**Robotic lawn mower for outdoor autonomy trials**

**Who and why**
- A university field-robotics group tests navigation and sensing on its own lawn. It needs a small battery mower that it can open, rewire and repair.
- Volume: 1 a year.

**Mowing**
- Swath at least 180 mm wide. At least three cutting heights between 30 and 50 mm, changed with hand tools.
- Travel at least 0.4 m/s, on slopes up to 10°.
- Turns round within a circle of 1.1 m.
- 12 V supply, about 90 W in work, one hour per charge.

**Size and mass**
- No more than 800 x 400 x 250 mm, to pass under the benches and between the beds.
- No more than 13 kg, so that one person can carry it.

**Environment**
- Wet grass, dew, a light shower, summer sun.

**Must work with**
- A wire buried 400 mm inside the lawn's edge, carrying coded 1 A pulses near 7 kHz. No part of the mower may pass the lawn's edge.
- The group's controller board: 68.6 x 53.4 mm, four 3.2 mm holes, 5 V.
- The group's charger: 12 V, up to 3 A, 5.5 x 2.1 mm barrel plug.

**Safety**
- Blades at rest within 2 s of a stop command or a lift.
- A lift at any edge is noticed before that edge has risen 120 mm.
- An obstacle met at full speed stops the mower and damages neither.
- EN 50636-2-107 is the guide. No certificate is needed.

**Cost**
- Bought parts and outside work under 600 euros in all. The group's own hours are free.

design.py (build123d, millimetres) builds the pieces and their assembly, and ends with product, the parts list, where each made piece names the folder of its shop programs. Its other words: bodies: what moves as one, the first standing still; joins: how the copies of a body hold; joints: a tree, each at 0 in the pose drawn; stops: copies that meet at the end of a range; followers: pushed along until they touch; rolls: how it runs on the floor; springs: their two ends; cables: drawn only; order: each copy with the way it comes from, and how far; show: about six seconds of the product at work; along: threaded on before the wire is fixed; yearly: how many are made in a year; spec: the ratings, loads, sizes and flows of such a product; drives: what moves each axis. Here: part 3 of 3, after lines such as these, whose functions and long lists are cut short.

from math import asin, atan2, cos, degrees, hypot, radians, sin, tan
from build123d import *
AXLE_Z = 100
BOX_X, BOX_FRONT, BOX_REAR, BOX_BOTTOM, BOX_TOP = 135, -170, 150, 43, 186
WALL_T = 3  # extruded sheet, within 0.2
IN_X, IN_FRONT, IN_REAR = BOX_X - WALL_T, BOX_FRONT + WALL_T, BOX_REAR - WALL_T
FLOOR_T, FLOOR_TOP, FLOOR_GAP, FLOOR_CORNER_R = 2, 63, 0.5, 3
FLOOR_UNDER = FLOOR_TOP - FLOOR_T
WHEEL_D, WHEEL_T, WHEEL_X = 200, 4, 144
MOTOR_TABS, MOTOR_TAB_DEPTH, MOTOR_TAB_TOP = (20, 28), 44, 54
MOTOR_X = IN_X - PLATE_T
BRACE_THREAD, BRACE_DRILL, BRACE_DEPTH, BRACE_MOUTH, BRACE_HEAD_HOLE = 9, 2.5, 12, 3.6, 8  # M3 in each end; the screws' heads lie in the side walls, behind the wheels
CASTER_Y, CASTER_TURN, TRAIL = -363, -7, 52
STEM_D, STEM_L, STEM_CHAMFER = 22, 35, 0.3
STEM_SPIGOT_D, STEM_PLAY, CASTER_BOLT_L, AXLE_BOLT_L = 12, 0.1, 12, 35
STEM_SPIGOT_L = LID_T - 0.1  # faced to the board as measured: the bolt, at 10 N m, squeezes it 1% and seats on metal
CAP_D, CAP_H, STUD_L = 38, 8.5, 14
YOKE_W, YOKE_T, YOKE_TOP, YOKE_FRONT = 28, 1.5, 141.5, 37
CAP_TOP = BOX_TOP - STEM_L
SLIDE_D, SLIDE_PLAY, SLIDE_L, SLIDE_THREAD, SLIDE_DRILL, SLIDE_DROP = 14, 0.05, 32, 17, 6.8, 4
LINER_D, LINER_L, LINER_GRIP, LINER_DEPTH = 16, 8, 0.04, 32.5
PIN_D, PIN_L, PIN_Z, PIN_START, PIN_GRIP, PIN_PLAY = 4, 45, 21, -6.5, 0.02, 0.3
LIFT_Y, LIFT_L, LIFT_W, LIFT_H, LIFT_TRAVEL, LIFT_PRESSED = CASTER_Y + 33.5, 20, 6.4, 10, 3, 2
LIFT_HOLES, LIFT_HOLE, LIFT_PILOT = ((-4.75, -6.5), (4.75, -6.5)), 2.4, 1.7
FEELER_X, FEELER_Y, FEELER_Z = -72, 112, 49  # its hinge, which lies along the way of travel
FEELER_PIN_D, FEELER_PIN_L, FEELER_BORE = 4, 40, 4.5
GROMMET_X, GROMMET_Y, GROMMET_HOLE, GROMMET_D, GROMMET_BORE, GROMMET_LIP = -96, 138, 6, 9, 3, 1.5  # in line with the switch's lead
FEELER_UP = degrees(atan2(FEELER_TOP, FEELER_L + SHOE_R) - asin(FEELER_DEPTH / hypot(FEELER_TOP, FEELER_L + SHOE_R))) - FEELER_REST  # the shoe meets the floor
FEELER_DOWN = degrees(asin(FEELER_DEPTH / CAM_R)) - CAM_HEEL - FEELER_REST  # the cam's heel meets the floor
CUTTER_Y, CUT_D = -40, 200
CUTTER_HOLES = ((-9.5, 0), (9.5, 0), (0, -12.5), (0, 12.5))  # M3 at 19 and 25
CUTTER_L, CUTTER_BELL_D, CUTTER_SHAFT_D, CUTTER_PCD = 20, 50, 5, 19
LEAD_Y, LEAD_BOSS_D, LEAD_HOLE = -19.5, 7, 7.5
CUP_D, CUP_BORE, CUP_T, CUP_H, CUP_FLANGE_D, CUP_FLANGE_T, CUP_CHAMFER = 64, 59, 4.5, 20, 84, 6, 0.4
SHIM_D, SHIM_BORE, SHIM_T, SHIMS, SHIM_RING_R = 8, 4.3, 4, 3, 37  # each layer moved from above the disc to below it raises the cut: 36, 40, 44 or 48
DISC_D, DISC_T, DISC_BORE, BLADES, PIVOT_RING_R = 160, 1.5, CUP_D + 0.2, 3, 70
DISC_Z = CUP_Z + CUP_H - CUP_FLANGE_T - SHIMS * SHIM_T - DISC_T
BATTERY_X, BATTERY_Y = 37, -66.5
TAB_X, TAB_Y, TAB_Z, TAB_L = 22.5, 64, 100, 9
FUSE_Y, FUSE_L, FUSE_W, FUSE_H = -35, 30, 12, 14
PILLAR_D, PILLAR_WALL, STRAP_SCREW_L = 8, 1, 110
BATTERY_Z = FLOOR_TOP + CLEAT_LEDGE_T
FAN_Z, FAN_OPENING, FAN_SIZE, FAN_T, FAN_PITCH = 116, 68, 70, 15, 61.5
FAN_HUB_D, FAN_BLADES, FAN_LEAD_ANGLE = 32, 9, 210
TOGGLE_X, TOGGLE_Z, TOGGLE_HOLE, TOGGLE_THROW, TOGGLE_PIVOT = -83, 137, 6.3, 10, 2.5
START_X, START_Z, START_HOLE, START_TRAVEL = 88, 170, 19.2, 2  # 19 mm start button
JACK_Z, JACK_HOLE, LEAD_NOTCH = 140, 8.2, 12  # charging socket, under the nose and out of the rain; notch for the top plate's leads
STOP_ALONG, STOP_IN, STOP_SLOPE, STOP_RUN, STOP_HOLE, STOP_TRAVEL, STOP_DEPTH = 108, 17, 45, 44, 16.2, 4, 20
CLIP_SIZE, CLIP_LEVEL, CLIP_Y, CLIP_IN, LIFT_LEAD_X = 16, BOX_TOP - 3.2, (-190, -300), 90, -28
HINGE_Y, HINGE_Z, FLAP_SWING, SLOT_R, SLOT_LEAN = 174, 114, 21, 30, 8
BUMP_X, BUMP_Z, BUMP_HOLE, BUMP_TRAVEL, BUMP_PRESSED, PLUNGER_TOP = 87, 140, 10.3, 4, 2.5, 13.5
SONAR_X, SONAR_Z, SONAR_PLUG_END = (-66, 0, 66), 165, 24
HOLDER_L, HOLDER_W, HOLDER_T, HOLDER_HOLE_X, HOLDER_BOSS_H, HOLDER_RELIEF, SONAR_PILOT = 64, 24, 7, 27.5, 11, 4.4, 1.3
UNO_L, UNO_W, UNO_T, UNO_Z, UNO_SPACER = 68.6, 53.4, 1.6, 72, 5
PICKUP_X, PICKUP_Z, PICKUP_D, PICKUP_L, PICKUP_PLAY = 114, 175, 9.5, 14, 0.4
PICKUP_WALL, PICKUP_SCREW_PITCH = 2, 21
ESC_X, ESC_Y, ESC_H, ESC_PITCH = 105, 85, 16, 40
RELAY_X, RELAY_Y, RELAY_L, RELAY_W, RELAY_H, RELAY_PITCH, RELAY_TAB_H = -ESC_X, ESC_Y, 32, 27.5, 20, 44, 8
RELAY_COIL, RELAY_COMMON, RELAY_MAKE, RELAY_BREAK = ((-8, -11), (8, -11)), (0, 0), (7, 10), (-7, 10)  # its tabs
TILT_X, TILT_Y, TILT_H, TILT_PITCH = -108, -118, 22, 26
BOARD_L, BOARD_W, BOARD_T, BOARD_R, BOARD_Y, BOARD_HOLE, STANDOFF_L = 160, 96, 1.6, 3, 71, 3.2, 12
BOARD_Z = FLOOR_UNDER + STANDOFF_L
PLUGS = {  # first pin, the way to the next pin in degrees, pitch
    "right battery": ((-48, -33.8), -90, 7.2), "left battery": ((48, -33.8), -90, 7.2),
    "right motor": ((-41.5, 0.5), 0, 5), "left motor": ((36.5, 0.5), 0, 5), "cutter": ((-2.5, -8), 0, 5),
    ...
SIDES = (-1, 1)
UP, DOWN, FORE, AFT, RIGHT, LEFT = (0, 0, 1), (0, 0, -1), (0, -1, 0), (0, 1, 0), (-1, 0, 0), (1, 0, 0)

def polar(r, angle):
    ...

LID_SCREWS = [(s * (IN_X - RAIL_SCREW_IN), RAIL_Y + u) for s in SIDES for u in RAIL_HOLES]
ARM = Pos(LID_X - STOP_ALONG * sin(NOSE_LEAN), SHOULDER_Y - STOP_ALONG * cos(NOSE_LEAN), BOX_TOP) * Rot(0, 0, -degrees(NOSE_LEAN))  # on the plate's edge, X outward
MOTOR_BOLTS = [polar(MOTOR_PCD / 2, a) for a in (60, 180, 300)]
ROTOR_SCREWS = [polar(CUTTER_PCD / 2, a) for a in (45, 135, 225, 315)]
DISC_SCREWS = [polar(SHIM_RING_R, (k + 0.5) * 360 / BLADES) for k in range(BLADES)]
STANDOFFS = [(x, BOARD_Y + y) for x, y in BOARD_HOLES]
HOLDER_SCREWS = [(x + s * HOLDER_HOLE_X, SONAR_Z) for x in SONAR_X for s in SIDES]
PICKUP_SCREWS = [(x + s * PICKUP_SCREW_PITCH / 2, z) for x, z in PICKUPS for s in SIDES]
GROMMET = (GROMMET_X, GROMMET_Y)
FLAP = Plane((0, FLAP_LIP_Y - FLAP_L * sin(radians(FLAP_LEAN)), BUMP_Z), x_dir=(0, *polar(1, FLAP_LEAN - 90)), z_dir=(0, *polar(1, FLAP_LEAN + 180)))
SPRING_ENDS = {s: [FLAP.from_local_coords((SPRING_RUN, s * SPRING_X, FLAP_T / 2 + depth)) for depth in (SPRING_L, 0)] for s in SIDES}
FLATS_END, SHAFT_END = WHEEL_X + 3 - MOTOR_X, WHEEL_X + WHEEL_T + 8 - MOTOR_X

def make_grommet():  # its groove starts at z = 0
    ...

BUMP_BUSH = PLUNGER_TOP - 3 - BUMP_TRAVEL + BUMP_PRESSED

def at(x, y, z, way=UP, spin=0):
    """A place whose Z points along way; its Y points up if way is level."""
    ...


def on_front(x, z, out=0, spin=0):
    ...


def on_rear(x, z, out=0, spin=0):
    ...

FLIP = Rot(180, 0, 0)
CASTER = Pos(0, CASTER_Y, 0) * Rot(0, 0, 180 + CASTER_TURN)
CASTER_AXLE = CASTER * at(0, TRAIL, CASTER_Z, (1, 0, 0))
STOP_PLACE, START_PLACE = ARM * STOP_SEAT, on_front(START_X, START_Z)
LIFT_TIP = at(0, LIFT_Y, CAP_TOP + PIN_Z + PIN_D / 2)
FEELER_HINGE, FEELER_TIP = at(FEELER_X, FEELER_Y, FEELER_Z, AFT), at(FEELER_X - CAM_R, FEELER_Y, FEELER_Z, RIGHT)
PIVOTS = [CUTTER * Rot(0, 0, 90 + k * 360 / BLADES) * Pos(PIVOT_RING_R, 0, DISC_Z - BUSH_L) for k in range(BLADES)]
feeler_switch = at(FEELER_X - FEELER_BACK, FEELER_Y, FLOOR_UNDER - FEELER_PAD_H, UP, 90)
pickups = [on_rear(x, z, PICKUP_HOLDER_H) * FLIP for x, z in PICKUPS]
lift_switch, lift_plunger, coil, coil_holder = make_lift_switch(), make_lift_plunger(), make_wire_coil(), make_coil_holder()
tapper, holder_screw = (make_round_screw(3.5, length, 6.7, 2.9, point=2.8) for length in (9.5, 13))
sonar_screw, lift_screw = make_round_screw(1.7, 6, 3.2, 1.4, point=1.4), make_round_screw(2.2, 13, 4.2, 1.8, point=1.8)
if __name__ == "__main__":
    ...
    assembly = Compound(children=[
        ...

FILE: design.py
        FEELER_TIP * lift_plunger,  # Lift plunger-2
        *[feeler_switch * at(x, y, -LIFT_W, DOWN) * lift_screw for x, y in LIFT_HOLES],  # Lift switch screw
        at(*GROMMET, FLOOR_UNDER) * make_grommet(),  # Grommet-1

        *[place * coil_holder for place in pickups],  # Coil holder
        *[place * Pos(0, 0, PICKUP_WALL + (PICKUP_D + PICKUP_PLAY) / 2) * coil for place in pickups],  # Wire coil
        *[on_rear(x, z, -WALL_T) * FLIP * tapper for x, z in PICKUP_SCREWS],  # Tapping screw
    ])


def made(name, material, finish, **more):
    return {name: {"folder": name.lower().replace(" ", "_"), "material": material, "finish": finish, **more}}


def thread(d, pitch, start, end, male=True, x=0, y=0):
    return {"male": male, "d": d, "pitch": pitch, "from": [x, y, start], "to": [x, y, end]}


def bought(name, finish, material, grams, *threads):
    return {"bought": name, "finish": finish, "material": material, "grams": grams, **({"threads": list(threads)} if threads else {})}


def copies(name, first, last=None):
    """Copies first to last of a piece; with one number."""
    return [f"{name}-{k}" for k in (range(first, last + 1) if last else range(1, first + 1))]


def pin(plug, *numbers):
    """Where a lead enters the driver board's plug: at one pin, or amid several."""
    (x, y), angle, pitch = PLUGS[plug]
    dx, dy = polar(pitch * (sum(numbers) / len(numbers) - 1), angle)
    return x + dx, BOARD_Y + y + dy


def to_plug(height, plug, *numbers):
    return (*pin(plug, *numbers), height), (*pin(plug, *numbers), BOARD_Z + BOARD_T + 2)


def lead(d, colour, *corners):
    """A cable on the chassis along straight runs, with a bend of 3.3 diameters' radius at each corner."""
    points = [Vector(c) for c in corners]
    ways = [(b - a).normalized() for a, b in zip(points, points[1:])]
    marks = [(points[0], ways[0])]
    for corner, a, b in zip(points[1:], ways, ways[1:]):
        back = 3.3 * d * tan(radians(a.get_angle(b)) / 2)
        marks += [(corner - a * back, a), (corner + b * back, b)]
    marks.append((points[-1], ways[-1]))
    return {"d": d, "finish": f"{colour} plastic", "through": [["chassis", [round(v, 2) for v in p], [round(v, 3) for v in w]] for p, w in marks]}


def put(names, way, travel):
    return {"put": names if isinstance(names, list) else [names], "from": list(way), "travel": travel}


def hinge(name, on, moves, place, **more):
    return {"name": name, "type": "hinge", "on": on, "moves": moves, "at": list(place.position), "axis": list(place.z_axis.direction), **more}


def slide(name, on, moves, place, start, end, **more):
    """It travels against the place's Z."""
    return {"name": name, "type": "slide", "on": on, "moves": moves, "at": list(place.position), "axis": list(-place.z_axis.direction), "range": [start, end], **more}


WHITE, RED, ALU, ZINC, STAINLESS = "#f1f1f0 plastic", "#80303a paint", "aluminium", "zinc steel", "stainless steel"
SHEET = "aluminium 5052-H32"
HAND = {-1: "right", 1: "left"}
WIPER = "{}-hand wiper gear motor 12 V 40 W, self-locking worm 60:1, 50 rpm, 3 N m rated, 18 N m stall, suppressed"
OUTRUNNER = "brushless outrunner motor 5010, 300 rpm/V, 12 V 150 W, sensorless, two ball bearings"
SWIVEL, FAN = "pressed steel castor swivel with ball race and M8 stud", "axial fan with brushless motor, 70 x 70 x 15, 12 V 2 W"
TOGGLE, STOP = "miniature toggle switch, on-off, 12 V 6 A", "emergency stop button 16 mm, sealed, latching, normally closed, with two-core lead, 12 V 3 A"
START = "sealed push button 19 mm, momentary changeover with return spring, 12 V 10 A"
BUMP = "panel-mount plunger microswitch with return spring, normally open, 12 V 3 A"
LIFT = "sealed plunger microswitch with return spring and two-core lead, normally open, 12 V 0.1 A"
BEARING = "sealed deep groove ball bearing 608-2RS, 8 x 22 x 7"
SHORT = "Short screw, nylon patch"
ACROSS = CASTER_AXLE.z_axis.direction
BOSS_THREADS = [thread(6, 1, 0, -15, False, x, y) for x, y in MOTOR_BOLTS]

# Heights at which the leads run, and their lanes beside and behind the batteries
TAB_LEVEL, MINUS_LEVEL, MOTOR_LEVEL, STOP_LEVEL, START_LEVEL, SONAR_LEVEL = BATTERY_Z + TAB_Z, 174, 172, 178.5, 160, SONAR_Z - SONAR_PLUG_END - 11
PHASE_LEVEL, TOGGLE_LEVEL, TILT_LEVEL, CHARGE_LEVEL, FAN_LEVEL, THROTTLE_LEVEL, CUTTER_LEVEL, RIBBON_LEVEL = 90, 93, 98, 100, 105, 106, 115, 100
COIL_LEVEL, BRAKE_LEVEL, FEELER_LEVEL, PICKUP_LEVEL = 112, 127, 104, 96
LANE_X, LANE_Y, BRAKE_LANE = 75.5, 17, 50
ESC_TOP, TAB_END = FLOOR_TOP + ESC_H, BATTERY_Y + TAB_Y - TAB_L
TOGGLE_LUG, START_LUG, JACK_LUG, BUMP_LUG = IN_FRONT + 15, BOX_FRONT + 32, BOX_FRONT + 19, IN_REAR - 21
SONAR_PLUG, UNO_PLUG = IN_REAR - HOLDER_T - 3.6, IN_REAR - UNO_SPACER - UNO_T - 8.5


def battery_leads(s):
    """From the plus tab straight into the fuse and on to the plug; minus leaves its tab sideways, by a flag receptacle."""
    x, plug, far = s * BATTERY_X, f"{HAND[s]} battery", FUSE_Y - FUSE_L / 2
    return [lead(3.4, "red", (x - TAB_X, TAB_END, TAB_LEVEL), (x - TAB_X, FUSE_Y + FUSE_L / 2, TAB_LEVEL)),
            lead(3.4, "red", (x - TAB_X, far, TAB_LEVEL), (x - TAB_X, far - 14, TAB_LEVEL), (x + 3, far - 14, TAB_LEVEL), (x + 3, far + 10, TAB_LEVEL), *to_plug(TAB_LEVEL, plug, 2)),
            lead(3.4, "black", (x + TAB_X - 3, TAB_END + 3, TAB_LEVEL), (x + 7, TAB_END + 3, TAB_LEVEL), (x + 7, 12, MINUS_LEVEL), *to_plug(MINUS_LEVEL, plug, 1))]


def motor_lead(s, k):
    x, y = s * (MOTOR_X - MOTOR_TAB_DEPTH), -MOTOR_TABS[k]
    return lead(2.8, ("blue", "yellow")[k], (x, y, AXLE_Z + MOTOR_TAB_TOP), (x, y, MOTOR_LEVEL + 4 * k), *to_plug(MOTOR_LEVEL + 4 * k, f"{HAND[s]} motor", 1 + (k == (s > 0))))


def to_relay(height, tab, aside=0):
    x, y = RELAY_X + tab[0] + aside, RELAY_Y + tab[1]
    return (x, y, height), (x, y, FLOOR_TOP + RELAY_H + RELAY_TAB_H)


def phase_leads(k):
    """The first phase passes the brake relay from common to make, the second loops through its break tab, the third runs straight to the controller."""
    x, z = 2.2 * k, PHASE_LEVEL if k > 0 else BRAKE_LEVEL + 3 * k
    motor = (x, CUTTER_Y + LEAD_Y, FLOOR_UNDER + 5), (x, CUTTER_Y + LEAD_Y, z)
    esc = (ESC_X + 5 * k, ESC_Y - 10, z), (ESC_X + 5 * k, ESC_Y - 10, ESC_TOP)
    if k > 0:
        return [lead(2, "black", *motor, (x, LANE_Y, z), (LANE_X, LANE_Y, z), (LANE_X, 44, z), *esc)]
    inward, onward = (to_relay(z, RELAY_COMMON), to_relay(z, RELAY_MAKE)) if k else (to_relay(z, RELAY_BREAK, 1.5 * s) for s in SIDES)
    return [lead(2, "black", *motor, (x, BRAKE_LANE, z), (inward[0][0], BRAKE_LANE, z), *inward), lead(2, "black", *reversed(onward), *esc)]


def coil_lead(k):
    z = COIL_LEVEL - 2 * k
    return lead(1.6, ("red", "black")[k], *reversed(to_relay(z, RELAY_COIL[k])), *to_plug(z, "brake relay", k + 1))


def cutter_lead(k):
    x, z = ESC_X + 5 * k - 5, CUTTER_LEVEL + 4 * (2 - k)
    return lead(2.8, ("black", "red")[k - 1], (x, ESC_Y + 10, ESC_TOP), (x, ESC_Y + 10, z), (60, BOARD_Y - 12, z), *to_plug(z, "cutter", k))


def fan_lead(s):
    dx, dz = polar(s * 0.8, FAN_LEAD_ANGLE + 90)
    (x0, z0), (x1, z1) = polar(FAN_HUB_D / 2 + 0.4, FAN_LEAD_ANGLE), polar(48, FAN_LEAD_ANGLE)
    y, behind, x, z = IN_FRONT + 1.1, IN_FRONT + FAN_T + 5.5 + s, 3.5 - LANE_X, FAN_LEVEL + s
    return lead(1.2, "red" if s < 0 else "blue", (x0 + dx, y, FAN_Z + z0 + dz), (x1 + dx, y, FAN_Z + z1 + dz), (x1 + dx, behind, FAN_Z + z1 + dz),
                (x, behind, z), (x, BOARD_Y - 25, z), *to_plug(z, "fan", 1 + (s > 0)))


def toggle_lead(s):
    z, y, level = TOGGLE_Z + 2.5 * s, TOGGLE_LUG + 10 + 2 * s, TOGGLE_LEVEL + 1.2 * s
    return lead(1.6, "orange", (TOGGLE_X, TOGGLE_LUG, z), (TOGGLE_X, y, z), (-LANE_X, y, level), *to_plug(level, "box loop", 1 + (s > 0)))


def tilt_lead(s):
    x, level = TILT_X - 4 * s, TILT_LEVEL + 1.2 * s
    return lead(1.6, "orange", (x, TILT_Y, FLOOR_TOP + TILT_H + 5), (x, TILT_Y, level), (-LANE_X, TILT_Y, level), *to_plug(level, "box loop", 4 + (s > 0)))


def start_lead(k):
    z, level = START_Z + 4 * k, START_LEVEL + 3 * k
    return lead(2.2, "green", (START_X, START_LUG, z), (START_X, START_LUG + 14, z), (LANE_X, -80, level), (LANE_X, LANE_Y, level), (pin("start", 2 + k)[0], LANE_Y, level), *to_plug(level, "start", 2 + k))


def charge_lead(s):
    z, y, level, number = JACK_Z + 2 * s, JACK_LUG + 10 + 2 * s, CHARGE_LEVEL + 2 * s, 1 + (s > 0)
    return lead(1.6, "red" if s < 0 else "black", (START_X, JACK_LUG, z), (START_X, y, z), (LANE_X, y, level), (LANE_X, LANE_Y, level),
                (pin("charger", number)[0], LANE_Y, level), *to_plug(level, "charger", number))


def stop_lead():
    back, bight = ((STOP_PLACE * Pos(0, 0, -depth)).position for depth in (STOP_DEPTH, STOP_DEPTH + 10))
    up, clipped = ((ARM * Pos(u, 0, CLIP_LEVEL - BOX_TOP)).position for u in (22 - CLIP_IN, -16 - CLIP_IN))
    return lead(2.5, "orange", back, bight, up, clipped, (1.4, CLIP_Y[0] - 20, CLIP_LEVEL), (1.4, -60, CLIP_LEVEL), (1.4, 20, STOP_LEVEL), *to_plug(STOP_LEVEL, "lid loop", 1, 2))


def lift_lead():
    corners = ((-LIFT_L / 2, LIFT_Y), (LIFT_LEAD_X, LIFT_Y), (LIFT_LEAD_X, CLIP_Y[1] + 20), (-1.4, CLIP_Y[0] - 25), (-1.4, 30))
    return lead(2.5, "orange", *[(x, y, CLIP_LEVEL) for x, y in corners], *to_plug(CLIP_LEVEL, "lid loop", 4, 5))


def feeler_lead():
    return lead(2.5, "orange", (GROMMET_X, FEELER_Y + LIFT_L / 2, FEELER_Z), (*GROMMET, FEELER_Z), (*GROMMET, FEELER_LEVEL), *to_plug(FEELER_LEVEL, "feeler", 1, 3))


def pickup_lead(s):
    x, y = s * PICKUP_X, pin(f"{HAND[s]} coil", 1)[1] + 7
    return lead(2, "grey", (x, BOX_REAR + PICKUP_PLAY / 2, PICKUP_Z), (x, y, PICKUP_Z), (x, y, PICKUP_LEVEL), *to_plug(PICKUP_LEVEL, f"{HAND[s]} coil", 1, 2))


def bump_lead(s, k):
    x, y = s * (BUMP_X + 8 * k), BUMP_LUG - 12 - 4 * k
    return lead(1.4, "white", (x, BUMP_LUG, BUMP_Z), (x, y, BUMP_Z), *to_plug(BUMP_Z + 2 * k, f"{HAND[s]} bumper", 1 + (k == -s)))


def sonar_lead(x, plug):
    return lead(3, "grey", (x, SONAR_PLUG, SONAR_Z - SONAR_PLUG_END), (x, SONAR_PLUG, SONAR_LEVEL), *to_plug(SONAR_LEVEL, plug, 1, 4))


def ribbon(number, header):
    x, z = pin("controller", number)[0], UNO_Z + header
    rise = [(x, UNO_PLUG - 6, z), (x, UNO_PLUG - 6, RIBBON_LEVEL)] if z < RIBBON_LEVEL else []
    return lead(1, "grey", (x, UNO_PLUG, z), *rise, *to_plug(max(z, RIBBON_LEVEL), "controller", number))


product = {
    "name": "DIY robotic lawn mower",
    "yearly": 1,
    "pieces": {
        **made("Top plate", "ASA", WHITE), **made("Side wall", "acrylic", WHITE), **made("Wall sleeve", "stainless steel 303", STAINLESS),
        **made("Front wall", "acrylic", WHITE), **made("Rear wall", "acrylic", WHITE),
        **made("Floor", "aluminium 6061-T6", ALU), **made("Corner post", SHEET, ALU), **made("Motor plate", SHEET, ALU), **made("Lid rail", "aluminium 6063-T6", ALU),
        **made("Drive wheel", SHEET, RED), **made("Wheel hub", "free-cutting steel 11SMnPb30", ZINC),
        **made("Caster spacer", "aluminium 6061-T6", ALU, threads=[thread(8, 1.25, STEM_L + STEM_SPIGOT_L, LINER_DEPTH, False)]),
        **made("Right fork leg", "mild steel S235", "black paint"), **made("Left fork leg", "mild steel S235", "black paint"),
        **made("Caster disc", SHEET, RED), **made("Caster core", "ASA", "#cfc9c0 plastic"), **made("Axle spacer", "stainless steel 303", STAINLESS),
        **made("Cutter hub", "aluminium 6061-T6", ALU, threads=[thread(4, 0.7, CUP_H - CUP_FLANGE_T, CUP_H, False, x, y) for x, y in DISC_SCREWS]),
        **made("Cutting disc", SHEET, ALU), **made("Blade", "stainless steel 420", STAINLESS),
        **made("Blade bush", "stainless steel 303", STAINLESS), **made("Guard", "PETG", "black plastic"),
        **made("Battery cleat", "ASA", "black plastic"), **made("Battery strap", SHEET, ALU), **made("Battery pad", "foam", "black rubber"),
        **made("Sonar holder", "ASA", "black plastic"), **made("Bumper flap", SHEET, ALU),
        **made("Driver board", "FR4", "green plastic"),
        **made("Right bumper bracket", SHEET, ALU), **made("Left bumper bracket", SHEET, ALU), **made("Bumper bush", "stainless steel 303", STAINLESS),
        **made("Bumper spring", "stainless steel 304", STAINLESS), **made("Spring seat", "ASA", "black plastic"),
        **made("Guard comb", "PETG", "black plastic"), **made("Motor shroud", "ASA", "black plastic"),
        **made("Caster slide", "stainless steel 303", STAINLESS, threads=[thread(8, 1.25, 0, SLIDE_THREAD, False)]), **made("Lift holder", "ASA", "black plastic"),
        **made("Stop arm", SHEET, ALU), **made("Strap pillar", "aluminium 6063-T6", ALU),
        **made("Feeler arm", "ASA", "black plastic"), **made("Feeler bracket", "ASA", "black plastic"), **made("Coil holder", "ASA", "black plastic"),
        **made("Motor brace", "aluminium 6061-T6", ALU, threads=[thread(3, 0.5, s * MOTOR_X, s * (MOTOR_X - BRACE_THREAD), False) for s in SIDES]),
        "Right wiper motor": bought(WIPER.format("right"), "dark grey paint", "steel", 1050, *BOSS_THREADS),
        "Left wiper motor": bought(WIPER.format("left"), "dark grey paint", "steel", 1050, *BOSS_THREADS),
        "Right motor shaft": bought(WIPER.format("right"), ZINC, "steel", 50, thread(8, 1.25, FLATS_END, SHAFT_END)),
        "Left motor shaft": bought(WIPER.format("left"), ZINC, "steel", 50, thread(8, 1.25, FLATS_END, SHAFT_END)),
        "Swivel cap": bought(SWIVEL, ZINC, "steel", 35, thread(8, 1.25, 0, STUD_L)),
        "Swivel yoke": bought(SWIVEL, "#6f7672 paint", "steel", 38),
        "Bearing outer ring": bought(BEARING, STAINLESS, "steel", 8), "Bearing inner ring": bought(BEARING, STAINLESS, "steel", 4),
        "Cutter stator": bought(OUTRUNNER, "black paint", ALU, 70, *[thread(3, 0.5, 0, -5, False, x, y) for x, y in CUTTER_HOLES]),
        "Cutter rotor": bought(OUTRUNNER, "black paint", ALU, 45, *[thread(3, 0.5, -CUTTER_L, 6 - CUTTER_L, False, x, y) for x, y in ROTOR_SCREWS]),
        "Cutter controller": bought("sensorless brushless speed controller with brake, 12 V 30 A", "blue plastic", "plastic", 30),
        "Brake relay": bought("sealed flange-mount changeover relay with tabs, coil 12 V 0.9 W, contacts 30 A", "black plastic", "PBT-GF30", 33),
        "Battery": bought("sealed lead-acid battery 12 V 7 Ah, 151 x 65 x 94", "#2a2a2c plastic", "ABS", 2100),
        "Controller": bought("Arduino Uno controller module, 5 V 0.3 W", "#0f6f8a plastic", "FR4", 25),
        "Sonar": bought("ultrasonic distance sensor module HC-SR04, 5 V 15 mA", "#3a62a8 plastic", "FR4", 9),
        "Fan frame": bought(FAN, "black plastic", "PBT-GF30", 30), "Fan impeller": bought(FAN, "black plastic", "PBT-GF30", 17),
        "Toggle switch": bought(TOGGLE, "nickel", "brass", 4, thread(6, 0.75, -WALL_T, 4.5)), "Toggle lever": bought(TOGGLE, "chrome", "brass", 0.5),
        "Toggle washer": bought("switch washer 6.2 x 12 x 0.6", "nickel", "steel", 0.4),
        "Toggle nut": bought("switch nut M6x0.75", "nickel", "brass", 0.4, thread(6, 0.75, 0, 1.8, False)),
        "Stop switch": bought(STOP, "yellow plastic", "PA6", 10, thread(16, 1, 0, -10)), "Stop button": bought(STOP, "red plastic", "PA6", 10),
        "Stop switch nut": bought("panel nut M16x1", "black plastic", "PA6", 1, thread(16, 1, 0, 4, False)),
        "Start switch": bought(START, "black plastic", "PA6", 12, thread(19, 1, 0, -14)), "Start button": bought(START, "green plastic", "PA6", 2),
        "Start switch nut": bought("panel nut M19x1", "nickel", "brass", 3, thread(19, 1, 0, 3, False)),
        "Lift switch": bought(LIFT, "black plastic", "PA6", 3), "Lift plunger": bought(LIFT, "white plastic", "acetal (POM)", 0.1),
        "Feeler pin": bought(f"stainless coiled spring pin, light duty, ISO 8751, {FEELER_PIN_D} x {FEELER_PIN_L}", STAINLESS, "stainless steel 304", 2),
        "Grommet": bought(f"rubber grommet, bore {GROMMET_BORE}, for a hole of {GROMMET_HOLE} in sheet of {FLOOR_T}", "black rubber", "rubber EPDM", 0.2),
        "Wire coil": bought(f"ferrite drum inductor 100 mH, 250 ohm, {PICKUP_D} x {PICKUP_L}, unshielded, as pick-up for the perimeter wire", "black plastic", "ferrite", 4),
        "Slide bush": bought("PTFE-lined plain bush 14 x 16 x 8", "#8a7a5a paint", "phosphor bronze", 3),
        "Fuse holder": bought("in-line holder with cap and 20 A mini blade fuse, 32 V", "black plastic", "PA6", 8),
        "Height spacer": bought("aluminium spacer 4.3 x 8 x 4", ALU, ALU, 0.4),
        "Bump switch": bought(BUMP, "black plastic", "PA6", 14, thread(10, 0.75, -WALL_T, BUMP_BUSH)), "Bump plunger": bought(BUMP, STAINLESS, "steel", 3),
        "Tilt switch": bought("damped tilt switch, opens at 25 degrees, 12 V 1 A", "black plastic", "PA6", 10),
        "Charge socket": bought("panel DC socket 5.5 x 2.1 with long bush, 12 V 3 A", "nickel", "brass", 4, thread(8, 1, 0, -10)),
        "Box screw": bought("slotted truss head screw M5x16, JIS B 1111", ZINC, "steel", 3.5, thread(5, 0.8, 0, -16)),
        SHORT: bought("slotted truss head screw M5x10, JIS B 1111, with nylon patch", ZINC, "steel", 2.7, thread(5, 0.8, 0, -10)),
        "Fan screw": bought("slotted truss head screw M4x25, JIS B 1111", ZINC, "steel", 2.7, thread(4, 0.7, 0, -25)),
        "Wheel nut": bought("serrated flange nut M8, DIN 6923", ZINC, "steel", 7, thread(8, 1.25, 0, 8, False)),
        "Axle washer": bought("mudguard washer 8.4 x 30 x 1.5", ZINC, "steel", 7.5),
        "Cable clip": bought("self-adhesive cable clip 16 x 16", "white plastic", "PA6", 0.5),
        "Controller spacer": bought("nylon spacer 3.2 x 6 x 5", "white plastic", "PA6", 0.1),
        **{name: {"bought": part, "finish": ZINC} for name, part in {
            "Lock nut M5": "ISO7040 M5", "Lock nut M4": "ISO10511 M4", "Lock nut M3": "ISO10511 M3", "Clinch nut": "CLINCH M5", "Standoff": f"STANDOFF M3x{STANDOFF_L}",
            "Tapping screw": "TAPPING 3.5x9.5", "Holder screw": "TAPPING 3.5x13", "Sonar screw": "TAPPING 1.7x6", "Motor washer": "ISO7089 M6", "Motor bolt, nylon patch": "ISO4017 M6x20",
            "Caster bolt, nylon patch": f"ISO4017 M8x{CASTER_BOLT_L}", "Fork bolt": "ISO4017 M5x35", "Fork nut": "ISO4032 M5", "Axle bolt": f"ISO4017 M8x{AXLE_BOLT_L}", "Axle nut": "ISO7040 M8",
            "Cutter screw, thread lock": "ISO7045 M3x6", "Hub screw, thread lock": "ISO4762 M3x10", "Disc screw, thread lock": "ISO7380 M4x20", "Screw M4": "ISO7380 M4x12",
            "Bumper screw": "ISO7380 M4x16", "Spring peg nut": "ISO4032 M5", "Strap screw, nylon patch": f"ISO4762 M5x{STRAP_SCREW_L}",
            "Lift pin": f"ISO2338 {PIN_D}x{PIN_L}", "Lift switch screw": "TAPPING 2.2x13",
            "Screw M3": "ISO7045 M3x10", "Board screw, nylon patch": "ISO7045 M3x6", "Controller screw": "ISO7045 M3x16", "Brace screw, nylon patch": "ISO7045 M3x10",
            "Socket nut": "ISO4035 M8x1", "Bump switch nut": "ISO4035 M10x0.75"}.items()},
    },
    "bodies": {
        "chassis": ["Floor-1"],
        "right wheel": ["Right motor shaft-1", "Wheel hub-1", "Drive wheel-1", "Wheel nut-1"],
        "left wheel": ["Left motor shaft-1", "Wheel hub-2", "Drive wheel-2", "Wheel nut-2"],
        "caster slide": ["Caster slide-1", "Lift pin-1", "Swivel cap-1"],
        "caster fork": ["Swivel yoke-1", "Right fork leg-1", "Left fork leg-1", *copies("Fork bolt", 2), *copies("Fork nut", 6), "Bearing inner ring-1",
                        *copies("Axle spacer", 2), *copies("Axle washer", 2), "Axle bolt-1", "Axle nut-1"],
        "caster wheel": ["Caster core-1", *copies("Caster disc", 2), "Bearing outer ring-1"],
        "cutter": ["Cutter rotor-1", "Cutter hub-1", "Cutting disc-1", *copies("Hub screw, thread lock", 4), *copies("Height spacer", SHIMS * BLADES),
                   *copies("Disc screw, thread lock", BLADES), *copies("Blade bush", BLADES), *copies("Screw M4", BLADES), *copies("Lock nut M4", BLADES)],
        **{f"blade {k}": [f"Blade-{k}"] for k in range(1, BLADES + 1)},
        "fan": ["Fan impeller-1"], "toggle": ["Toggle lever-1"], "stop": ["Stop button-1"], "start": ["Start button-1"],
        "bumper": ["Bumper flap-1", *copies("Bumper bush", 4), *copies("Bumper screw", 4), *copies("Lock nut M4", 6, 9), *copies(SHORT, 15, 16), *copies("Spring peg nut", 2)],
        "right plunger": ["Bump plunger-1"], "left plunger": ["Bump plunger-2"], "lift plunger": ["Lift plunger-1"],
        "feeler": ["Feeler arm-1"], "feeler plunger": ["Lift plunger-2"],
    },
    "joins": [
        *[[f"Clinch nut-{k + 1}", f"Lid rail-{k // 4 + 1}", "press"] for k in range(8)],
        *[[name, "Floor-1", "press"] for name in copies("Clinch nut", 9, 15) + copies("Standoff", len(STANDOFFS))],
        *[[name, "Caster core-1", "glue"] for name in copies("Caster disc", 2)],  # an elastic adhesive, as the two grow unlike in the sun
        *[[name, "Top plate-1", "glue"] for name in copies("Cable clip", 3)],
        *[[f"Fuse holder-{k}", f"Battery-{k}", "glue"] for k in (1, 2)],  # by adhesive pads
        *[[name, "Caster spacer-1", "press"] for name in copies("Slide bush", 2)], ["Lift pin-1", "Caster slide-1", "press"],
        ["Bearing outer ring-1", "Caster core-1", "press"], ["Battery pad-1", "Battery strap-1", "glue"],
        ["Feeler pin-1", "Feeler bracket-1", "press"],
        *[[f"Wire coil-{k}", f"Coil holder-{k}", "glue"] for k in (1, 2)],  # potted, with the joints of its lead, in neutral-cure silicone
    ],
    "joints": [
        *[hinge(f"{HAND[s]} wheel", "chassis", f"{HAND[s]} wheel", at(s * WHEEL_X, 0, AXLE_Z, RIGHT)) for s in SIDES],
        slide("caster drop", "chassis", "caster slide", at(0, CASTER_Y, CAP_TOP + SLIDE_L / 2), 0, SLIDE_DROP, holds_by="load", lifted=True),
        slide("lift plunger", "chassis", "lift plunger", LIFT_TIP, LIFT_PRESSED - LIFT_TRAVEL, LIFT_PRESSED),
        hinge("feeler", "chassis", "feeler", FEELER_HINGE, range=[FEELER_UP, FEELER_DOWN], holds_by="load", lifted=True),  # the ground holds it up
        slide("feeler plunger", "chassis", "feeler plunger", FEELER_TIP, LIFT_PRESSED - LIFT_TRAVEL, LIFT_PRESSED),
        hinge("caster swivel", "caster slide", "caster fork", at(0, CASTER_Y, YOKE_TOP)),
        hinge("caster wheel", "caster fork", "caster wheel", CASTER_AXLE),
        hinge("cutter", "chassis", "cutter", at(0, CUTTER_Y, DISC_Z)),
        *[hinge(f"blade {k}", "cutter", f"blade {k}", place, holds_by="load") for k, place in enumerate(PIVOTS, 1)],  # the spin holds them out
        hinge("fan", "chassis", "fan", on_front(0, FAN_Z, -WALL_T - FAN_T / 2)),
        hinge("toggle", "chassis", "toggle", at(TOGGLE_X, BOX_FRONT - TOGGLE_PIVOT, TOGGLE_Z, LEFT), range=[0, 2 * TOGGLE_THROW], holds_by=["Toggle switch-1", "Toggle lever-1"]),
        slide("stop", "chassis", "stop", STOP_PLACE, 0, STOP_TRAVEL, holds_by=["Stop switch-1", "Stop button-1"]),
        slide("start", "chassis", "start", START_PLACE, 0, START_TRAVEL),
        hinge("bumper", "chassis", "bumper", at(0, HINGE_Y, HINGE_Z, RIGHT), range=[0, FLAP_SWING]),
        *[slide(f"{HAND[s]} plunger", "chassis", f"{HAND[s]} plunger", on_rear(s * BUMP_X, BUMP_Z), -BUMP_PRESSED, BUMP_TRAVEL - BUMP_PRESSED) for s in SIDES],
    ],
    "stops": [*[{"joint": "bumper", "at": angle, "between": ["Bumper bush-2", "Right bumper bracket-1"]} for angle in (0, FLAP_SWING)],
              {"joint": "caster drop", "at": 0, "between": ["Swivel cap-1", "Caster spacer-1"]}, {"joint": "caster drop", "at": SLIDE_DROP, "between": ["Lift pin-1", "Caster spacer-1"]},
              *[{"joint": "feeler", "at": angle, "between": ["Feeler arm-1", "Floor-1"]} for angle in (FEELER_UP, FEELER_DOWN)]],
    "springs": [{"copy": f"Bumper spring-{k}", "from": ["chassis", list(SPRING_ENDS[s][0])], "to": ["bumper", list(SPRING_ENDS[s][1])]} for k, s in enumerate(SIDES, 1)],
    "followers": [*[{"joint": f"{HAND[s]} plunger", "between": [f"Bump plunger-{k}", "Bumper flap-1"], "toward": -1} for k, s in enumerate(SIDES, 1)],
                  {"joint": "lift plunger", "between": ["Lift plunger-1", "Lift pin-1"], "toward": 1},
                  {"joint": "feeler plunger", "between": ["Lift plunger-2", "Feeler arm-1"], "toward": 1}],
    "rolls": {"along": AFT, "wheels": [["right wheel", "Drive wheel-1"], ["left wheel", "Drive wheel-2"], ["caster wheel", "Caster disc-1", "Caster disc-2"]]},
    "drives": [
        *[{"joint": f"{HAND[s]} wheel", "by": [f"{HAND[s].title()} wiper motor-1", f"{HAND[s].title()} motor shaft-1"], "rated": 3, "peak": 18, "speed": 300} for s in SIDES],
        {"joint": "cutter", "by": ["Cutter stator-1", "Cutter rotor-1"], "rated": 0.15, "peak": 0.4, "speed": 18000},
        {"joint": "fan", "by": ["Fan frame-1", "Fan impeller-1"], "rated": 0.003, "peak": 0.005, "speed": 18000},
    ],

    # Supply rails
    #   Battery, 12 V: two 7 Ah blocks in parallel, each with a 20 A fuse at its plus tab, 2.5 mm2 leads and an XT60 plug on the driver board.
    #     The charging socket feeds this rail through a blocking diode and a 3 A resettable fuse, so its pin is dead.
    #   Drive, 12 V, about 8 A in work: behind the relay. The start button charges this rail through 1 ohm, so the relay closes without a surge.
    #     The dropped relay and the released button put that ohm across the rail, which empties it.
    #     Each wiper motor (3 A, 18 A stalled): a bridge of four 50 A MOSFETs, a slow 10 A fuse, a current sensor by which the controller
    #     knows a snag or a slipping wheel and holds the motor to 2 A in reverse, a two-way surge diode, XT30 plug, two 1.5 mm2 leads.
    #     Cutter (5 A, 13 A at peak): a slow 10 A fuse, XT30 plug and two 1.5 mm2 leads to its 30 A controller, three phase leads, one two-core throttle lead.
    #     The brake relay drops with the safety loop: it takes one phase off the controller and shorts it to the next, which stops the blades
    #     within 2 s of a stop or a lift. The motor has 0.3 ohm at most between two leads. Two leads take the coil to its plug.
    #   Safety loop, 12 V 0.5 A: from the drive rail by a 0.75 A resettable fuse through toggle, stop button and a MOSFET to both relay coils, regulator and fan.
    #     The tilt switch and both lift switches, the caster's and the ground feeler's, lie in series, each on a two-core lead. They hold that MOSFET on,
    #     and ride out 0.02 s of jolts; the controller can shut it when the batteries are flat or the perimeter signal is lost.
    #     The relay thus holds itself: once the loop has opened, all stays dead, without the software, until the start button is pressed.
    #     Should the contact weld, the open loop still takes the logic's supply, and with it throttle and bridge inputs.
    #   Logic, 5 V 0.18 A: the board's regulator. Controller by a ribbon from the 26-way plug, split for its two headers; each sonar, with a trigger
    #     of its own, by a four-core lead; each bump switch by two leads to an input with a pull-up.
    #     Each wire coil by a screened lead to its tuned amplifier on the driver board, and from there by the ribbon to an analogue input.
    #     The lawn is ringed by a wire, 400 inside its edge, in which a bought sender drives coded pulses of 1 A near 7 kHz; like the charger, both stay in the garden.
    #     A coil's signal changes sign over the wire: the controller then stops, backs off and turns away from that side. It starts the cutter only
    #     with both coils inside, and opens the safety loop if either hears no code for 0.5 s or stays outside for 3 s.
    # The leads end at their tabs and sockets; their crimped receptacles and plug housings aren't drawn
    "cables": [
        *[cable for s in SIDES for cable in battery_leads(s)],
        *[motor_lead(s, k) for s in SIDES for k in (0, 1)],
        *[cutter_lead(k) for k in (1, 2)], *[cable for k in (-1, 0, 1) for cable in phase_leads(k)], *[coil_lead(k) for k in (0, 1)],
        lead(2, "orange", (ESC_X - 8, ESC_Y + 10, ESC_TOP), (ESC_X - 8, ESC_Y + 10, THROTTLE_LEVEL), (25, BOARD_Y + 10, THROTTLE_LEVEL), *to_plug(THROTTLE_LEVEL, "throttle", 1, 2)),
        *[route(s) for route in (fan_lead, toggle_lead, tilt_lead, charge_lead) for s in SIDES],
        *[start_lead(k) for k in (-1, 0, 1)], stop_lead(), lift_lead(), feeler_lead(), *[pickup_lead(s) for s in SIDES],
        *[bump_lead(s, k) for s in SIDES for k in SIDES],
        *[sonar_lead(x, f"{name} sonar") for x, name in zip(SONAR_X, ("right", "middle", "left"))],
        ribbon(4, 50.8), ribbon(10, 2.5),
    ],
    "order": [
        {"put": ["Floor-1"]},
        put(copies("Standoff", len(STANDOFFS)), DOWN, 15), put("Clinch nut-9", DOWN, 5), put(copies("Clinch nut", 10, 15), UP, 5),
        put("Motor shroud-1", DOWN, 10), put(copies("Tapping screw", 21, 24), UP, 15),
        put(["Cutter stator-1", "Cutter rotor-1"], DOWN, 40), put(copies("Cutter screw, thread lock", 4), UP, 10),
        put("Battery cleat-1", UP, 10), put(copies("Tapping screw", 11, 12), DOWN, 40),
        put(["Cutter controller-1", "Tilt switch-1", "Brake relay-1"], UP, 15), put(copies("Screw M3", 6), UP, 30), put(copies("Lock nut M3", 6), DOWN, 30),
        {"group": "feeler", "steps": [
            {"put": ["Feeler bracket-1"]}, put(["Lift switch-2", "Lift plunger-2"], DOWN, 15), put(copies("Lift switch screw", 3, 4), DOWN, 20),
            put("Feeler arm-1", LEFT, 35), put("Feeler pin-1", AFT, 45)]},
        put("Grommet-1", UP, 10), put("@feeler", DOWN, 20), put(copies("Tapping screw", 33, 36), UP, 15),
        put(copies("Corner post", 4) + copies("Motor plate", 2), UP, 30), put(copies("Box screw", 13, 20), DOWN, 30), put(copies("Lock nut M5", 13, 20), UP, 15),
        {"group": "front", "steps": [
            {"put": ["Front wall-1"]}, put(["Fan frame-1", "Fan impeller-1"], AFT, 10), put(copies("Fan screw", 2), FORE, 30), put(copies("Lock nut M4", 4, 5), AFT, 10),
            put(["Toggle switch-1", "Toggle lever-1"], AFT, 25), put("Toggle washer-1", FORE, 20), put("Toggle nut-1", FORE, 20),
            put("Charge socket-1", FORE, 25), put("Socket nut-1", AFT, 20), put(["Start switch-1", "Start button-1"], FORE, 40), put("Start switch nut-1", AFT, 35)]},
        put("@front", FORE, 40), put(copies("Box screw", 5, 8), FORE, 20), put(copies("Lock nut M5", 5, 8), AFT, 14),
        *[{"group": f"coil {k}", "steps": [{"put": [f"Coil holder-{k}"]}, put(f"Wire coil-{k}", FORE, 15)]} for k in (1, 2)],
        {"group": "rear", "steps": [
            {"put": ["Rear wall-1"]}, put(copies("Spring seat", 2), AFT, 10), put(copies("Tapping screw", 29, 32), FORE, 15),
            *[put(f"@coil {k}", AFT, 10) for k in (1, 2)], put(copies("Tapping screw", 37, 40), FORE, 15),
            put(copies("Sonar holder", 3), FORE, 10), put(copies("Holder screw", len(HOLDER_SCREWS)), AFT, 15),
            put(copies("Sonar", 3), FORE, 20), put(copies("Sonar screw", 6), FORE, 15),
            put(copies("Controller spacer", 4), FORE, 10), put("Controller-1", FORE, 15), put(copies("Controller screw", 4), FORE, 30), put(copies("Lock nut M3", 7, 10), AFT, 10),
            *[put([f"Bump switch-{k}", f"Bump plunger-{k}"], FORE, 25) for k in (1, 2)], put(copies("Bump switch nut", 2), AFT, 20)]},
        put("@rear", AFT, 45), put(["Right bumper bracket-1", "Left bumper bracket-1"], AFT, 10), put(copies("Box screw", 9, 12), AFT, 45), put(copies("Lock nut M5", 9, 12), FORE, 12),
        *[step for k, s in enumerate(SIDES, 1) for step in (
            put(f"Side wall-{k}", (s, 0, 0), 20), put(copies("Box screw", 2 * k - 1, 2 * k), (s, 0, 0), 20),
            {"put": copies("Lock nut M5", 2 * k - 1, 2 * k), "path": [[-14 * s, 0, 0], [0, 0, 120]]})],
        *[step for s, first in ((-1, 1), (1, 4)) for step in (
            {"put": [f"{HAND[s].title()} wiper motor-1", f"{HAND[s].title()} motor shaft-1"], "path": [[-s * 33, 0, 0], [0, 0, 130]]},
            *[put(copies(name, first, first + 2), (s, 0, 0), 25) for name in ("Wall sleeve", "Motor washer", "Motor bolt, nylon patch")])],
        {"group": "flap", "steps": [
            {"put": ["Bumper flap-1"]}, put(copies(SHORT, 15, 16), -FLAP.z_dir, 15), put(copies("Spring peg nut", 2), FLAP.z_dir, 15)]},
        put(copies("Bumper spring", 2), -FLAP.z_dir, 20), put("@flap", -FLAP.z_dir, 60),
        *[put(copies(name, first + 2 * k, first + 2 * k + 1), (s * way, 0, 0), 20)
          for k, s in enumerate(SIDES) for name, first, way in (("Bumper bush", 1, 1), ("Bumper screw", 1, 1), ("Lock nut M4", 6, -1))],
        put("Battery cleat-2", UP, 130), put(copies("Tapping screw", 13, 14), DOWN, 40),
        put("Driver board-1", UP, 130), put(copies("Board screw, nylon patch", len(STANDOFFS)), UP, 130),
        put("Motor brace-1", UP, 80), *[put(f"Brace screw, nylon patch-{k}", (s, 0, 0), 15) for k, s in enumerate(SIDES, 1)],
        put(copies("Battery", 2), UP, 130), put(copies("Fuse holder", 2), UP, 30), put("Strap pillar-1", UP, 130),
        {"group": "strap", "steps": [{"put": ["Battery strap-1"]}, put("Battery pad-1", DOWN, 10)]},
        put("@strap", UP, 40), put("Strap screw, nylon patch-1", UP, 130),
        {"group": "caster wheel", "steps": [
            {"put": ["Caster core-1"]}, put(["Bearing outer ring-1", "Bearing inner ring-1"], ACROSS, 10),
            *[put(f"{name}-{k}", way, 10) for name in ("Caster disc", "Axle spacer", "Axle washer") for k, way in ((1, ACROSS), (2, -ACROSS))]]},
        {"group": "spacer", "steps": [{"put": ["Caster spacer-1"]}, put("Slide bush-2", DOWN, 40), put("Slide bush-1", DOWN, 15)]},
        {"group": "caster", "steps": [
            {"put": ["Swivel cap-1", "Swivel yoke-1"]}, put(["Right fork leg-1", "Left fork leg-1"], DOWN, 40),
            put(copies("Fork nut", 4), CASTER.y_axis.direction, 30), put(copies("Fork bolt", 2), -ACROSS, 40), put(copies("Fork nut", 5, 6), ACROSS, 10),
            put("@caster wheel", DOWN, 80), put("Axle bolt-1", ACROSS, 40), put("Axle nut-1", -ACROSS, 20),
            put("Caster slide-1", UP, 20),  # screwed onto the stud with thread lock
            put("@spacer", UP, 40), put("Lift pin-1", AFT, 25)]},
        {"group": "lift switch", "steps": [{"put": ["Lift holder-1"]}, put(["Lift switch-1", "Lift plunger-1"], FORE, 10), put(copies("Lift switch screw", 2), FORE, 20)]},
        {"group": "stop", "steps": [
            {"put": ["Stop arm-1"]}, put(["Stop switch-1", "Stop button-1"], STOP_PLACE.z_axis.direction, 30), put("Stop switch nut-1", -STOP_PLACE.z_axis.direction, 25)]},
        *[{"group": f"rail {k}", "steps": [{"put": [f"Lid rail-{k}"]}, put(copies("Clinch nut", 4 * k - 3, 4 * k), way, 20)]} for k, way in enumerate((LEFT, RIGHT), 1)],
        {"group": "lid", "steps": [
            {"put": ["Top plate-1"]}, *[put(f"@rail {k}", DOWN, 10) for k in (1, 2)], put(copies("Tapping screw", len(LID_SCREWS)), DOWN, 35),
            put("@stop", DOWN, 10), put(copies("Tapping screw", 25, 28), DOWN, 20),
            put("@caster", DOWN, 30), put("Caster bolt, nylon patch-1", UP, 30), put(copies("Tapping screw", 15, 18), DOWN, 15),
            put("@lift switch", AFT, 20), put(copies("Tapping screw", 19, 20), DOWN, 20), put(copies("Cable clip", 3), DOWN, 10)]},
        put("@lid", UP, 200), put(copies(SHORT, 4), RIGHT, 30), put(copies(SHORT, 5, 8), LEFT, 30),
        *[put(f"{name}-{k}", (s, 0, 0), 30) for k, s in enumerate(SIDES, 1) for name in ("Wheel hub", "Drive wheel", "Wheel nut")],
        put([*copies("Guard", 2), "Guard comb-1"], DOWN, 30), put(copies(SHORT, 9, 14), DOWN, 40),
        {"group": "disc", "steps": [
            {"put": ["Cutting disc-1"]}, put(copies("Blade", BLADES), DOWN, 10), put(copies("Blade bush", BLADES), DOWN, 10),
            put(copies("Screw M4", BLADES), DOWN, 15), put(copies("Lock nut M4", BLADES), UP, 12)]},
        put("Cutter hub-1", DOWN, 30), put(copies("Hub screw, thread lock", 4), DOWN, 15),
        *[put(copies("Height spacer", BLADES * k + 1, BLADES * (k + 1)), DOWN, 25) for k in reversed(range(SHIMS))],  # with the mower on its back
        put("@disc", DOWN, 20), put(copies("Disc screw, thread lock", BLADES), DOWN, 25),
    ],
    "show": [
        {"move": {"cutter": 720, "fan": 720, "caster swivel": -CASTER_TURN}, "seconds": 0.8},
        {"move": {"roll": 700, "cutter": 3600, "fan": 3600}, "seconds": 1.8, "steady": True},
        {"move": {"bumper": FLAP_SWING, "cutter": 4080, "fan": 4080}, "seconds": 0.3, "steady": True},
        {"move": {"roll": 550, "bumper": 0, "caster swivel": 180 - CASTER_TURN, "cutter": 5520, "fan": 5520}, "seconds": 0.9, "steady": True},
        {"move": {"roll": -100, "cutter": 8400, "fan": 8400}, "seconds": 1.8, "steady": True},
    ],
    "spec": {"grams": 10000, "size": [687, 320, 200], "volts": 12, "watts": 90, "run_hours": 1, "use": "outdoor"},
}
